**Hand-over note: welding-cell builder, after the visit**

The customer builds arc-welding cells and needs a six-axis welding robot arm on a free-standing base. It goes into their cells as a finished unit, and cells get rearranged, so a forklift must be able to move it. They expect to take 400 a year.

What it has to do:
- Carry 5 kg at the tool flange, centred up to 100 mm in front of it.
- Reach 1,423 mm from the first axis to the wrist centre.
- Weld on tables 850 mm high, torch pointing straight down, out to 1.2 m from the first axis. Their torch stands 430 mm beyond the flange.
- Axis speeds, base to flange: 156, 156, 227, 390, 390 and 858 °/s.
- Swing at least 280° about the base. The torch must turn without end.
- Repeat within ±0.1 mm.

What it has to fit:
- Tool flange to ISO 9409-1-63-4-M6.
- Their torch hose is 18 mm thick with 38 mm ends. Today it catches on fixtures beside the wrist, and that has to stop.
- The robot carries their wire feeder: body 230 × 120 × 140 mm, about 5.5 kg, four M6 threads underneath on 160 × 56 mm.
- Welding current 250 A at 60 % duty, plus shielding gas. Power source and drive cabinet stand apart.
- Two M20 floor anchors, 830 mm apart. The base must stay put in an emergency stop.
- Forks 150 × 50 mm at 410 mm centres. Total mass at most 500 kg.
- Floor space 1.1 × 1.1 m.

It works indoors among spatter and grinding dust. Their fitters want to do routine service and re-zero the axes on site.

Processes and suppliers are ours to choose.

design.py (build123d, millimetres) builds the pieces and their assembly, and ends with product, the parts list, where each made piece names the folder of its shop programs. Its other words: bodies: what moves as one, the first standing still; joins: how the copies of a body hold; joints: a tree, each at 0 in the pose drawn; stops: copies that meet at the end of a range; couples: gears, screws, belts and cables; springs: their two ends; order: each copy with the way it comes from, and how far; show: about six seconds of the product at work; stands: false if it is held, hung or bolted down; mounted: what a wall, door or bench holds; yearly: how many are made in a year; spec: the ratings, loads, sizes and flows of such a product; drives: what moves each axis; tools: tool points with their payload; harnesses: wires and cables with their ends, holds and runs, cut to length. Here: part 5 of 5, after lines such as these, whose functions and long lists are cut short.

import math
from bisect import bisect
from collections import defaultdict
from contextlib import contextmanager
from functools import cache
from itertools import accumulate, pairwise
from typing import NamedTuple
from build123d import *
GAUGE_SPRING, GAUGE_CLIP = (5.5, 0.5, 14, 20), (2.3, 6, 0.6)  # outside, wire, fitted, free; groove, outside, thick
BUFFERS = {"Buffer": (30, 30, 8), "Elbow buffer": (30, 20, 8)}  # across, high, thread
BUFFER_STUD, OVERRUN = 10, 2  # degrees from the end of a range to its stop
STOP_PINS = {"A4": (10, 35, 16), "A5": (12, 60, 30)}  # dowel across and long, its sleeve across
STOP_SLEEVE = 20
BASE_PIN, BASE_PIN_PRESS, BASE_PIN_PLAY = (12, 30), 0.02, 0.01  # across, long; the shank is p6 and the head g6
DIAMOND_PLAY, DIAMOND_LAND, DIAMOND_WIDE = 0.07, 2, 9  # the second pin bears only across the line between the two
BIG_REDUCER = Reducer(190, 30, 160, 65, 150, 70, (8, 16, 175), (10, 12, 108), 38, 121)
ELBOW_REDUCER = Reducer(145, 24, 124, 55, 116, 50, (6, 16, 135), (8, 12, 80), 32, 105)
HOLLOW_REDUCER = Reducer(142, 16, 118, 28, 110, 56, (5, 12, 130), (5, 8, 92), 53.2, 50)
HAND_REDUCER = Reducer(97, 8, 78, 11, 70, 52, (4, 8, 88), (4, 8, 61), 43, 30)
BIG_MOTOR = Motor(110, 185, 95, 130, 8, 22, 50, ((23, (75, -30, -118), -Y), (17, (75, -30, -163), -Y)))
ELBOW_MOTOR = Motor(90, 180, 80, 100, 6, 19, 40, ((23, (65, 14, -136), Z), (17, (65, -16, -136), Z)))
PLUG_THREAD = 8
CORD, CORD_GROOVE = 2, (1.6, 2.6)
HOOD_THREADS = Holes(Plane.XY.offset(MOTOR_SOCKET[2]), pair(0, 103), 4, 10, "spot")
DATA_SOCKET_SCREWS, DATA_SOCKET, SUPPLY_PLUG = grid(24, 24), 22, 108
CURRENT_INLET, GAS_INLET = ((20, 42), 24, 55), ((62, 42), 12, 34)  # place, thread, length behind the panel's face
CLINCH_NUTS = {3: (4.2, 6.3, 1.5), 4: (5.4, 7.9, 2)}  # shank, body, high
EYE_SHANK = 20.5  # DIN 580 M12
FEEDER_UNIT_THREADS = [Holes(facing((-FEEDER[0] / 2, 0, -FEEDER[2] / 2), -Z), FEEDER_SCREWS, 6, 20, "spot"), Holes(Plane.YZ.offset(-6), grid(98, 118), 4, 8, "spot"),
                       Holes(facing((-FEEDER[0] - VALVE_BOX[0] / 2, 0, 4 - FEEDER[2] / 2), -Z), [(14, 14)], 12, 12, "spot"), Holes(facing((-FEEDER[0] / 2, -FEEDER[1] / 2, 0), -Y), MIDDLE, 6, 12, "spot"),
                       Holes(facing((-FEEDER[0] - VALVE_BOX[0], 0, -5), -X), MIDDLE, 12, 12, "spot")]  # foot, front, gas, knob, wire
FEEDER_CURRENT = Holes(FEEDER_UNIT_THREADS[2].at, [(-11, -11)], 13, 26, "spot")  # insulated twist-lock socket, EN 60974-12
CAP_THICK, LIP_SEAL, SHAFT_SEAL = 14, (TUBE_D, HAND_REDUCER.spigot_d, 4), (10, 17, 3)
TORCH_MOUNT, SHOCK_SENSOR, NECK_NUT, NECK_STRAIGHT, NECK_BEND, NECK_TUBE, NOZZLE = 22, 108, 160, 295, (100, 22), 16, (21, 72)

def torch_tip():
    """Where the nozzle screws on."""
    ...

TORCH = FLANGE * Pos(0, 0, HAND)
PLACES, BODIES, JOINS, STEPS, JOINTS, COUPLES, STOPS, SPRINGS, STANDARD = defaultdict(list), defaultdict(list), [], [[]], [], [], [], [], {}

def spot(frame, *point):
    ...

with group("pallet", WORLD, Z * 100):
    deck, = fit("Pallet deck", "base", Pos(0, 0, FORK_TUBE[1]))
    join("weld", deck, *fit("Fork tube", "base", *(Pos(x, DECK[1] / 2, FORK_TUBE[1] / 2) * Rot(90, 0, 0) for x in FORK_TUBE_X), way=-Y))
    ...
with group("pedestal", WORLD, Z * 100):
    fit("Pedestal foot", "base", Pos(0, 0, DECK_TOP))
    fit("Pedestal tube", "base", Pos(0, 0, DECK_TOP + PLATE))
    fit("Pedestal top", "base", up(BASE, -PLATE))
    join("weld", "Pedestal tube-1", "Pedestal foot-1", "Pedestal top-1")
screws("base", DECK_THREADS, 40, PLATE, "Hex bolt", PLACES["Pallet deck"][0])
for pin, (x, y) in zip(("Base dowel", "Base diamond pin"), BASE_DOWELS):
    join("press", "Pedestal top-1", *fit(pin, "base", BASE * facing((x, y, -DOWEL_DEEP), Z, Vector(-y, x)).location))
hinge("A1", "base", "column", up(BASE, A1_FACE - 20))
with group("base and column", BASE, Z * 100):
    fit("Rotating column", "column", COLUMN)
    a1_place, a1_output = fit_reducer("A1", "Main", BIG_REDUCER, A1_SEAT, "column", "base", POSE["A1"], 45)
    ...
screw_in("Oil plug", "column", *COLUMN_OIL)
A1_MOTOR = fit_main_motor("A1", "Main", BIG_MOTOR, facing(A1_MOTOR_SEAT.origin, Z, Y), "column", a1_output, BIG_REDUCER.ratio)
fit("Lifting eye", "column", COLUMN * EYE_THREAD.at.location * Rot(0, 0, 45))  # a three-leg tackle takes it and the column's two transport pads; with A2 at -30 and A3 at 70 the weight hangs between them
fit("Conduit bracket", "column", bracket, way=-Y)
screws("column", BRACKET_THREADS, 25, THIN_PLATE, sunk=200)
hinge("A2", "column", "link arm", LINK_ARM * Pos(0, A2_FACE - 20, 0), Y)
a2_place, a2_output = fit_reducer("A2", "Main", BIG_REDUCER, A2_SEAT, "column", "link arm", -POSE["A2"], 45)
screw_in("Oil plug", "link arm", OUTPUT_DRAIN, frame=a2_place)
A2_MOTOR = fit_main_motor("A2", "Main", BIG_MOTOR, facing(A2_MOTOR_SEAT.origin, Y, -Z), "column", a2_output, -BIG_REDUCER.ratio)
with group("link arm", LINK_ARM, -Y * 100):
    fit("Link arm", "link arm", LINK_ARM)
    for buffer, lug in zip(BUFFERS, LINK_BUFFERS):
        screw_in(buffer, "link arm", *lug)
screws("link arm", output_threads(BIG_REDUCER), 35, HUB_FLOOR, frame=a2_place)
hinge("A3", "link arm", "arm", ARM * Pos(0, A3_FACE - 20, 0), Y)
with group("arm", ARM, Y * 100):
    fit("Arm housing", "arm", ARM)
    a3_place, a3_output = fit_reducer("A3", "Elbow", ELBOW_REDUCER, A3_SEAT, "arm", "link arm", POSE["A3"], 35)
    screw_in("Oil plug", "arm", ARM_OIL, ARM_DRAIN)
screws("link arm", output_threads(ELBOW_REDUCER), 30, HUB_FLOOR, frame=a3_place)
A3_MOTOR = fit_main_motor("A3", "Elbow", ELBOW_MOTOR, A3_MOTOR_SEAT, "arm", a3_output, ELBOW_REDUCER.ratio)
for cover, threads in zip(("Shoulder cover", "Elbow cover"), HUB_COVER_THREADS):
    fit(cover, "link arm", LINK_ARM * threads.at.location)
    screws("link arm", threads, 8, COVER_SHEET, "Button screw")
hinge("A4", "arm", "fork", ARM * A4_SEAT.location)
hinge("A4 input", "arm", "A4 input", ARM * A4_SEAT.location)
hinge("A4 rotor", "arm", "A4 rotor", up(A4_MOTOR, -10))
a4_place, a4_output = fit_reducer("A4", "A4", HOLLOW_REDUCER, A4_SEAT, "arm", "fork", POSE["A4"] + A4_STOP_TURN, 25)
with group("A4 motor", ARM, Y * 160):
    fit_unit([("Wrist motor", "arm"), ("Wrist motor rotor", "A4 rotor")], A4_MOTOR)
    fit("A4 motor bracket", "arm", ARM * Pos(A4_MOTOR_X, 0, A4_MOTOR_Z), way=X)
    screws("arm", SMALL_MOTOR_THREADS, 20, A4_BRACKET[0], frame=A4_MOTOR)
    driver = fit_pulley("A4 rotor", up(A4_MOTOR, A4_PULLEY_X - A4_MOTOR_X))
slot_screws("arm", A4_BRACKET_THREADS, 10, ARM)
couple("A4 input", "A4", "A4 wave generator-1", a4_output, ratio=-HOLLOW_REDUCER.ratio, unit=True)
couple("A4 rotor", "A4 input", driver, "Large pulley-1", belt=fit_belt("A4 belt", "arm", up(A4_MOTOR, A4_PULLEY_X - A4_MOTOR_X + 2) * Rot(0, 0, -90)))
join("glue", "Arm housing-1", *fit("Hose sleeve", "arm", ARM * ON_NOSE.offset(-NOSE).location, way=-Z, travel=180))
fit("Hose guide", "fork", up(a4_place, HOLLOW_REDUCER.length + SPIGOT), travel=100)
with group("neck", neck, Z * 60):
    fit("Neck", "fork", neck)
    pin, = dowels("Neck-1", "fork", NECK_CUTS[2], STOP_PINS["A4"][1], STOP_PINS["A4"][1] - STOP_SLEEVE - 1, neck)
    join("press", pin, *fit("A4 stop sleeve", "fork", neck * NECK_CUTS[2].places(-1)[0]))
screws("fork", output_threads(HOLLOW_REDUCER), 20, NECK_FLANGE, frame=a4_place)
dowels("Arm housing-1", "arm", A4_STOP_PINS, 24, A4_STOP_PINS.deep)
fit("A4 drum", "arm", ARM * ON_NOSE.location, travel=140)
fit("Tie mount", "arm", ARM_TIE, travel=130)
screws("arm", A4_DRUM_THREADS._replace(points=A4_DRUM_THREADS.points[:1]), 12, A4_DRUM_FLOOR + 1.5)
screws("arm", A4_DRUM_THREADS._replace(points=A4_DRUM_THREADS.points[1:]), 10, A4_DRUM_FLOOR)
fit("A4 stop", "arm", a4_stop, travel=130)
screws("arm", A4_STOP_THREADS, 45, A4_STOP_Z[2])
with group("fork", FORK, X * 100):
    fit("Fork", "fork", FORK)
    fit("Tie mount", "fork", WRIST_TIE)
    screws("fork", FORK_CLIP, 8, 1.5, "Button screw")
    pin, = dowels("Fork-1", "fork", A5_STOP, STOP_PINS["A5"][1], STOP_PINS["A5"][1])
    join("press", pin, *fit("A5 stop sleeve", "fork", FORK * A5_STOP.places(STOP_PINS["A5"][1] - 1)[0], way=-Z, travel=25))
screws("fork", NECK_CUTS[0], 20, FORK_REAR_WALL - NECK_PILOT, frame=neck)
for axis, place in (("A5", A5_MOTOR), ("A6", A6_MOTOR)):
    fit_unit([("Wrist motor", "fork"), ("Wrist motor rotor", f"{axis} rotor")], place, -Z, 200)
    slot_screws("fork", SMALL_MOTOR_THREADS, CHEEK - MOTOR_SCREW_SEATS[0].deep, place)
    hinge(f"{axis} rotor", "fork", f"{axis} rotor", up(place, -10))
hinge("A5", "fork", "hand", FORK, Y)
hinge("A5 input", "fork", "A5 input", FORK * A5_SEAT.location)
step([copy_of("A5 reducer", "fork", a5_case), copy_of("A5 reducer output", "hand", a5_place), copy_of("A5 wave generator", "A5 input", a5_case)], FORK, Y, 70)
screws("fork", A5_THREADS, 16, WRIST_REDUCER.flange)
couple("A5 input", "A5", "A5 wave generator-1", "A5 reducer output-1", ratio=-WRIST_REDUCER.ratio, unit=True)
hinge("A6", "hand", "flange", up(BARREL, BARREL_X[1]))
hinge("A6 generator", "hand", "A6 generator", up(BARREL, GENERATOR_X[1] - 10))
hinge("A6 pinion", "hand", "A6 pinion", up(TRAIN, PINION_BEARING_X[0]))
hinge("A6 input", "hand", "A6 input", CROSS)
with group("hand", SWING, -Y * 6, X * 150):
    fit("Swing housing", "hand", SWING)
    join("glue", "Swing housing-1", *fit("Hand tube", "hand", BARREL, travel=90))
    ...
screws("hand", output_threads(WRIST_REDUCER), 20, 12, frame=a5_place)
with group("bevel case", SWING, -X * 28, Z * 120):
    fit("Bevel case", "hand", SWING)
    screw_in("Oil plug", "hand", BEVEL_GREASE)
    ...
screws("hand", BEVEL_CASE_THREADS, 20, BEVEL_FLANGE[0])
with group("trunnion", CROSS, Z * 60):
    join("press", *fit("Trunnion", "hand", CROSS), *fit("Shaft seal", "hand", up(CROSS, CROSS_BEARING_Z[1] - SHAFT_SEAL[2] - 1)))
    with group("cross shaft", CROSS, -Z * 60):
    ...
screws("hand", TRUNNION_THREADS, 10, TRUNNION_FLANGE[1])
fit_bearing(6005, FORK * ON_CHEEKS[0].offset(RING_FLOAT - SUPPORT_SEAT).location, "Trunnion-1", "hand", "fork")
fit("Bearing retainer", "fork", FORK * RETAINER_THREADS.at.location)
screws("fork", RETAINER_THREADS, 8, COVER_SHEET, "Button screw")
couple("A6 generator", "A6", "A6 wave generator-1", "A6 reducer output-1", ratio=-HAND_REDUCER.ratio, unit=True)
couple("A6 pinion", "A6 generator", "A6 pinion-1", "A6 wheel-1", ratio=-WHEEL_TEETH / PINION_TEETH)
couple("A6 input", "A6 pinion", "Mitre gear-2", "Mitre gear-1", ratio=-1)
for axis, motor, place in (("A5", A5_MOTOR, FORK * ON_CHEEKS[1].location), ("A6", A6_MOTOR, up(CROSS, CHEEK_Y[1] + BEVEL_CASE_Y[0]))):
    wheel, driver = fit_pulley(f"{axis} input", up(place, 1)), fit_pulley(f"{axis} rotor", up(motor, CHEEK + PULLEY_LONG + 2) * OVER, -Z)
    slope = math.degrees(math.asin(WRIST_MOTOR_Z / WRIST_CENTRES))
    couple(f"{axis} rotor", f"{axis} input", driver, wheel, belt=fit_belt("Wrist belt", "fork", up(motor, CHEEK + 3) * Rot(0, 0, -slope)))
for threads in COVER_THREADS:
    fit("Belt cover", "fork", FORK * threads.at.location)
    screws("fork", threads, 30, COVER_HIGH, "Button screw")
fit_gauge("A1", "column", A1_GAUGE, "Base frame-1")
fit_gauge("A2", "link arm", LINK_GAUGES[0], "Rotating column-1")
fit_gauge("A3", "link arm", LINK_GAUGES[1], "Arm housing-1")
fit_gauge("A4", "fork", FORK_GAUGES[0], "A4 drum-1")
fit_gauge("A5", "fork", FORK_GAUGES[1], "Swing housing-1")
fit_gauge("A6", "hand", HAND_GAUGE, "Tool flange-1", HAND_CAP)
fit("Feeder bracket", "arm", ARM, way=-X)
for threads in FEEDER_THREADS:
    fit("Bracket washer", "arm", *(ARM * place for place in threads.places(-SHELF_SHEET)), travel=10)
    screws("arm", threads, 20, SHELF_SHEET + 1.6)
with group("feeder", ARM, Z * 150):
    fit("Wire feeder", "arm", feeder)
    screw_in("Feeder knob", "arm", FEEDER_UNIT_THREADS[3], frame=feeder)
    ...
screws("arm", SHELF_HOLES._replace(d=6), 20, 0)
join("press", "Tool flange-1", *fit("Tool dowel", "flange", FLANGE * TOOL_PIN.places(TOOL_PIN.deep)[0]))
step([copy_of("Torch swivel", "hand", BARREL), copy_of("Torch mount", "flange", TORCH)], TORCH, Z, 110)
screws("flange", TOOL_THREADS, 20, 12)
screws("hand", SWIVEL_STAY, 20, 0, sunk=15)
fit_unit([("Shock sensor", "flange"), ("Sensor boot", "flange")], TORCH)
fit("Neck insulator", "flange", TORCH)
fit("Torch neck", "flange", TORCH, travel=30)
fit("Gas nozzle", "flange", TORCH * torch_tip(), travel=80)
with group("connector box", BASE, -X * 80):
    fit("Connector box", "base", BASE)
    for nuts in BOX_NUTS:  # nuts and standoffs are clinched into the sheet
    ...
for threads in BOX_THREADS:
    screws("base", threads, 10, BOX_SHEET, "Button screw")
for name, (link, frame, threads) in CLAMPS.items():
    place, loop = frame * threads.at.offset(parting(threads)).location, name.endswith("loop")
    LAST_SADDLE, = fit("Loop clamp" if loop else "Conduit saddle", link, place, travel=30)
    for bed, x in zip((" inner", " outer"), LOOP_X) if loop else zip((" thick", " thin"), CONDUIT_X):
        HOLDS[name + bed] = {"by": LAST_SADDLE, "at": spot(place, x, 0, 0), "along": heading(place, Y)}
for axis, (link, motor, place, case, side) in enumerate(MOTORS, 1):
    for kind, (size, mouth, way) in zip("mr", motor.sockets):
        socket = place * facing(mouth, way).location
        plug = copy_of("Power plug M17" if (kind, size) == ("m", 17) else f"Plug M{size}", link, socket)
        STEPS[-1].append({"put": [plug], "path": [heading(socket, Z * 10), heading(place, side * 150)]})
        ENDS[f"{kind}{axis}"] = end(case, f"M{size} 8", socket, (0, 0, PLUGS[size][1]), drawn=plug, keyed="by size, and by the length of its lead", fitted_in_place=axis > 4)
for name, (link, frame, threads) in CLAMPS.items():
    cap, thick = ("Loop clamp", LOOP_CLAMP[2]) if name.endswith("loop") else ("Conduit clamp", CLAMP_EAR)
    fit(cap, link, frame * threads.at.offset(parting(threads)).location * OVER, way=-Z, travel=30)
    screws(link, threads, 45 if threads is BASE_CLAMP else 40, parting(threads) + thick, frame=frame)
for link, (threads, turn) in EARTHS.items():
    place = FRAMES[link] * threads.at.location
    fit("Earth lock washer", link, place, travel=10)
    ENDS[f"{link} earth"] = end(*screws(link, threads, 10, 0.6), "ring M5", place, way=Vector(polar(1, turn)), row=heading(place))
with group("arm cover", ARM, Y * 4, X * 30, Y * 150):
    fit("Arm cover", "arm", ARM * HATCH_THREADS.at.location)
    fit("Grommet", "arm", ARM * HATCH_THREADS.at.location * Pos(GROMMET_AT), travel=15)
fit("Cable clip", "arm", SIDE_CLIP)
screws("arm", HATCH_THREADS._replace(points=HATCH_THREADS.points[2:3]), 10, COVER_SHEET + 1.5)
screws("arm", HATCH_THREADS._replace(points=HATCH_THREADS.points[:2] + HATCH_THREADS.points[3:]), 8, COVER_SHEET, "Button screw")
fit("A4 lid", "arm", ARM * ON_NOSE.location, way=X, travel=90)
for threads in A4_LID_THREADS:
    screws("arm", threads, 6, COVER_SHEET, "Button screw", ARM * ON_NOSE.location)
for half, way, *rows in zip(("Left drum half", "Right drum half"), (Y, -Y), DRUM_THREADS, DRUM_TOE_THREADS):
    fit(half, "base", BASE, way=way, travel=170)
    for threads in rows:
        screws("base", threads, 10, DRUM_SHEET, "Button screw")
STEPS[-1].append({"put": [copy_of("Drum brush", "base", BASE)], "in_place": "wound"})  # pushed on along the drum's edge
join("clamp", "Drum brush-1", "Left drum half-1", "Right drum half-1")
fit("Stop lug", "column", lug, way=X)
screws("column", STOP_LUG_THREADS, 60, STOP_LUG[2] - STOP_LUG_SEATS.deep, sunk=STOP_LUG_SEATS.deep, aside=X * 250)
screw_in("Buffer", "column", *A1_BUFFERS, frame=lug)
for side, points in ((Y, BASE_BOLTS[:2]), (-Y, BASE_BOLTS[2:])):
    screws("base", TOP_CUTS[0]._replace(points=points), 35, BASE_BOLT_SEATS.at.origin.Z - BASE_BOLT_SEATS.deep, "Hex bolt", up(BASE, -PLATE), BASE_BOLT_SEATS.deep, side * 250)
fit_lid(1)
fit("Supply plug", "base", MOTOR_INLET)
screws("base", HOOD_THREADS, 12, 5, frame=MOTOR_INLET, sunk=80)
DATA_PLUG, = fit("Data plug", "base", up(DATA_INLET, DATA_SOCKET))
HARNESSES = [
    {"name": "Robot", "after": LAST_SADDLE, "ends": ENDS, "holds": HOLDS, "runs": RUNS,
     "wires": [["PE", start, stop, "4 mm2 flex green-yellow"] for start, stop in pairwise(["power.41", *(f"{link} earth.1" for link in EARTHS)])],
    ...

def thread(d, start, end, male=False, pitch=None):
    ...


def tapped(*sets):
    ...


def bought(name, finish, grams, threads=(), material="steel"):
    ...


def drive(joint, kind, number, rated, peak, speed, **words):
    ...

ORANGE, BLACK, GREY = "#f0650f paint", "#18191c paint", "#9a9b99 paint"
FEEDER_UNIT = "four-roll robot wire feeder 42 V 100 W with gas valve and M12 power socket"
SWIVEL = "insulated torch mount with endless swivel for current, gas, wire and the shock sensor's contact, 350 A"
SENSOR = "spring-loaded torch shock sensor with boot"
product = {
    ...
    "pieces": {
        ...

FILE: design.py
        **{f"Bearing {number} {side}": bought(f"ball bearing {number} C3", "steel", grams) for number in ("6800", "6800-2RS") for side, grams in (("inner", 2), ("outer", 3.5))},
        **{name: bought("radial shaft seal {} x {} x {} FKM".format(*size), "black rubber", grams, material="rubber FKM") for name, size, grams in (("Lip seal", LIP_SEAL, 6), ("Shaft seal", SHAFT_SEAL, 1))},
        "Wave spring": bought("wave spring washer for a 26 mm bearing, 3.5 mm free, 60 N at 2 mm", "blackened steel", 0.4, material="spring steel"),
        "Key": bought("parallel key DIN 6885 A 3 x 3 x 10", "steel", 0.7),
        **{f"O-ring {unit.pilot_d}": {"bought": f"ORING {unit.pilot_d - 2 * CORD_GROOVE[0]:g}x{CORD}"} for unit in (BIG_REDUCER, ELBOW_REDUCER, HOLLOW_REDUCER, HAND_REDUCER, BIG_MOTOR, ELBOW_MOTOR)},
        "O-ring 70": {"bought": f"ORING {BIG_REDUCER.spigot_d}x{CORD}"},
        "Oil plug": bought("magnetic screw plug M10 with sealing ring", "zinc steel", 8, [thread(10, (0, 0, 0), (0, 0, -10), True)]),
        **{name: bought(f"polyurethane crash buffer {across} x {high}, 55 Shore D, on a steel M{d} stud", "#d9cfa8 plastic", 10 + high, [thread(d, (0, 0, 0), (0, 0, -BUFFER_STUD), True)]) for name, (across, high, d) in BUFFERS.items()},
        **{f"{axis} stop sleeve": bought(f"polyurethane buffer sleeve {across} x {STOP_SLEEVE} for a {d} mm pin, 92 Shore A", "#d9cfa8 plastic", across / 2 - 3, material="TPU") for axis, (d, _, across) in STOP_PINS.items()},
        "Base dowel": bought("ground locating dowel pin 12 x 30, shank p6, round head g6", "steel", 26),
        "Base diamond pin": bought(f"ground locating dowel pin 12 x 30, shank p6, diamond head {BASE_PIN[0] - DIAMOND_PLAY:g}", "steel", 21),
        "Lifting eye": bought("eye bolt DIN 580 M12", "zinc steel", 170, [thread(12, (0, 0, 0), (0, 0, -EYE_SHANK), True)]),
        "Drum brush": bought("clip-on edge strip with brush", "#3a3b3e plastic", 50, material="rubber EPDM"),
        "Cable clip": bought("lined P-clip, 13 mm, for M4", "zinc steel", 8),
        "Tie mount": bought("screw-on cable tie mount for M4", "black plastic", 1, material="PA6"),
        "Earth lock washer": bought("serrated lock washer DIN 6798 for the M5 earth lug", "zinc steel", 0.3),
        "Grommet": bought("slit oval cable grommet for a slot 10 x 16", "black rubber", 2, material="rubber"),
        "Motor socket": bought("heavy-duty bulkhead socket 16 B, screw locking, 40 crimp contacts and earth, 500 V 16 A", "#3a3b3e paint", 240, tapped(HOOD_THREADS), "aluminium"),
        "Supply plug": bought("heavy-duty hood plug 16 B, 40 crimp contacts and earth, 500 V 16 A", "#3a3b3e paint", 320, material="aluminium"),
        "Data socket": bought("M23 flange socket, 6 pins", "nickel", 50, [thread(23, (0, 0, DATA_SOCKET), (0, 0, DATA_SOCKET - 12), True, 1)], "brass"),
        **{name: bought(f"M{size} {use} plug, IP67, {pins} pins, screen clamped in the shell", "nickel", grams, [thread(size, (0, 0, -PLUG_THREAD), (0, 0, 0), pitch=1)], "brass")
           for name, size, use, pins, grams in (("Plug M23", 23, "cable", 8, 110), ("Data plug", 23, "signal", 6, 110), ("Plug M17", 17, "signal", 8, 55), ("Power plug M17", 17, "630 V power", 8, 55),
                                                ("Plug M12", 12, "signal", 8, 25))},
        "Wire feeder": bought(FEEDER_UNIT, GREY, 5000, [*tapped(*FEEDER_UNIT_THREADS), thread(FEEDER_CURRENT.d, *(FEEDER_CURRENT.places(z)[0].position for z in (0, FEEDER_CURRENT.deep)), pitch=4)], "aluminium"),
        "Feeder front": bought(FEEDER_UNIT, "#23262e plastic", 350, material="PA6"),
        "Feeder knob": bought("door knob 52 with M6 stud", "#a8283c plastic", 25, [thread(6, (0, 0, 0), (0, 0, -9), True)], "PA6"),
        "Coupling": bought("insulated screw-in coupling for a gas hose or wire liner", "black plastic", 70, [thread(12, (0, 0, 0), (0, 0, -9), True)], "brass"),
        "Current plug": bought("insulated twist-lock welding plug EN 60974-12, 70 to 95 mm2, 400 A", "black rubber", 160, [thread(FEEDER_CURRENT.d, (0, 0, 0), (0, 0, 2 - FEEDER_CURRENT.deep), True, 4)], "brass"),
        "Current socket": bought("welding panel socket EN 60974-12, 400 A, in an insulating body, with screw clamp for 70 to 95 mm2", "black plastic", 150, [thread(CURRENT_INLET[1], (0, 0, 0), (0, 0, -15), True, 1.5)], "PA6-GF30"),
        "Socket nut": bought("polyamide lock nut M24 x 1.5", "black plastic", 3, [thread(CURRENT_INLET[1], (0, 0, 0), (0, 0, 6), pitch=1.5)], "PA6-GF30"),
        "Gas union": bought("bulkhead union M12 for 6 mm gas hose", "brass", 45, [thread(GAS_INLET[1], (0, 0, 0), (0, 0, -15), True)], "brass"),
        "Torch swivel": bought(SWIVEL, "black plastic", 250, material="brass"),
        "Torch mount": bought(SWIVEL, "#22232b paint", 450, [thread(40, (0, 0, TORCH_MOUNT), (0, 0, TORCH_MOUNT - 14), pitch=1.5)], "aluminium"),
        "Shock sensor": bought(SENSOR, "aluminium", 700, [thread(40, (0, 0, TORCH_MOUNT), (0, 0, TORCH_MOUNT - 12), True, 1.5), thread(24, (0, 0, SHOCK_SENSOR - 4), (0, 0, SHOCK_SENSOR + 12), True, 1.5)], "aluminium"),
        "Sensor boot": bought(SENSOR, "black rubber", 40, material="rubber"),
        "Neck insulator": bought("insulating ring for torch neck", "black plastic", 15, material="bakelite"),
        "Torch neck": bought("MIG torch neck 350 A, 22 degrees, with contact tip", "#d8d8d4 paint", 550, [thread(24, (0, 0, SHOCK_SENSOR), (0, 0, SHOCK_SENSOR + 14), pitch=1.5),
                                                                                                          thread(14, spot(torch_tip()), spot(torch_tip(), 0, 0, 12), True, 1)], "brass"),
        "Gas nozzle": bought("MIG gas nozzle, 14 mm bore", "copper", 90, [thread(14, (0, 0, 0), (0, 0, 14), pitch=1)], "copper"),
        "Coupling nut": {"bought": "ISO4035 M12"}, "Washer": {"bought": "ISO7089 M16"}, "Tool dowel": {"bought": "ISO2338 6x16"}, "Standoff": {"bought": "STANDOFF M3x8"},
        "Bracket washer": {"bought": "ISO7089 M8"}, "Slot washer": {"bought": "ISO7089 M5"}, "Gauge clip": {"bought": f"DIN6799 {GAUGE_CLIP[0]}"}, **{f"Clinch nut M{d}": {"bought": f"CLINCH M{d}"} for d in CLINCH_NUTS},
        **{name: {"bought": standard} for name, standard in STANDARD.items()},
        **{name: {"bought": STANDARD[name], "finish": ORANGE} for name in ("Cap screw M8x45", "Cap screw M6x35")},  # painted over with their reducers
        "Dowel 10x35": bought("hardened dowel pin ISO 8734 A, 10 m6 x 35", "steel", 21),  # the A4 stop pin
    },
    "bodies": BODIES,
    "joins": JOINS,
    "joints": JOINTS,
    "couples": COUPLES,
    "stops": STOPS,
    "springs": SPRINGS,
    # rated: the motor's torque through its gearing at 0.7 to 0.8, or the gearing's own rating where that is less
    "drives": [drive("A1", "Main", 1, 550, 1400, 156), drive("A2", "Main", 2, 550, 1400, 156), drive("A3", "Elbow", 1, 167, 410, 227),
               drive("A4", "Wrist", 1, 45, 135, 390), drive("A5", "Wrist", 2, 34, 74, 390), drive("A6", "Wrist", 3, 15, 25, 858, **{"with": "A5"})],
    "tools": [{"on": "Tool flange-1", "at": spot(TORCH), "payload_kg": 5}],
    "harnesses": HARNESSES,
    "order": STEPS[0],
    "show": [
        {"move": {"A1": -45, "A2": 67, "A3": -37, "A4": 22, "A5": -25, "A6": 70}, "seconds": 1.5},
        {"move": {"A1": -45, "A2": 87, "A3": -32, "A4": 42, "A5": -45, "A6": 70}, "seconds": 0.7},
        {"move": {"A1": 10, "A2": 87, "A3": -32, "A4": 2, "A5": -45, "A6": 270}, "seconds": 2.5, "steady": True},
        {"move": {"A1": 25, "A2": 50, "A3": -55, "A4": -70, "A5": -110, "A6": 360}, "seconds": 1.2},
        {"move": {"A1": 0, "A2": 0, "A3": 0, "A4": 0, "A5": 0, "A6": 360}, "seconds": 1.2},
    ],
    "stands": False,
    "mounted": ["Anchor tab-1", "Anchor tab-2"],
    "spec": {"grams": 424000},  # robot 126 kg; pallet and pedestal 290 kg, feeder and torch 8 kg are estimates
}
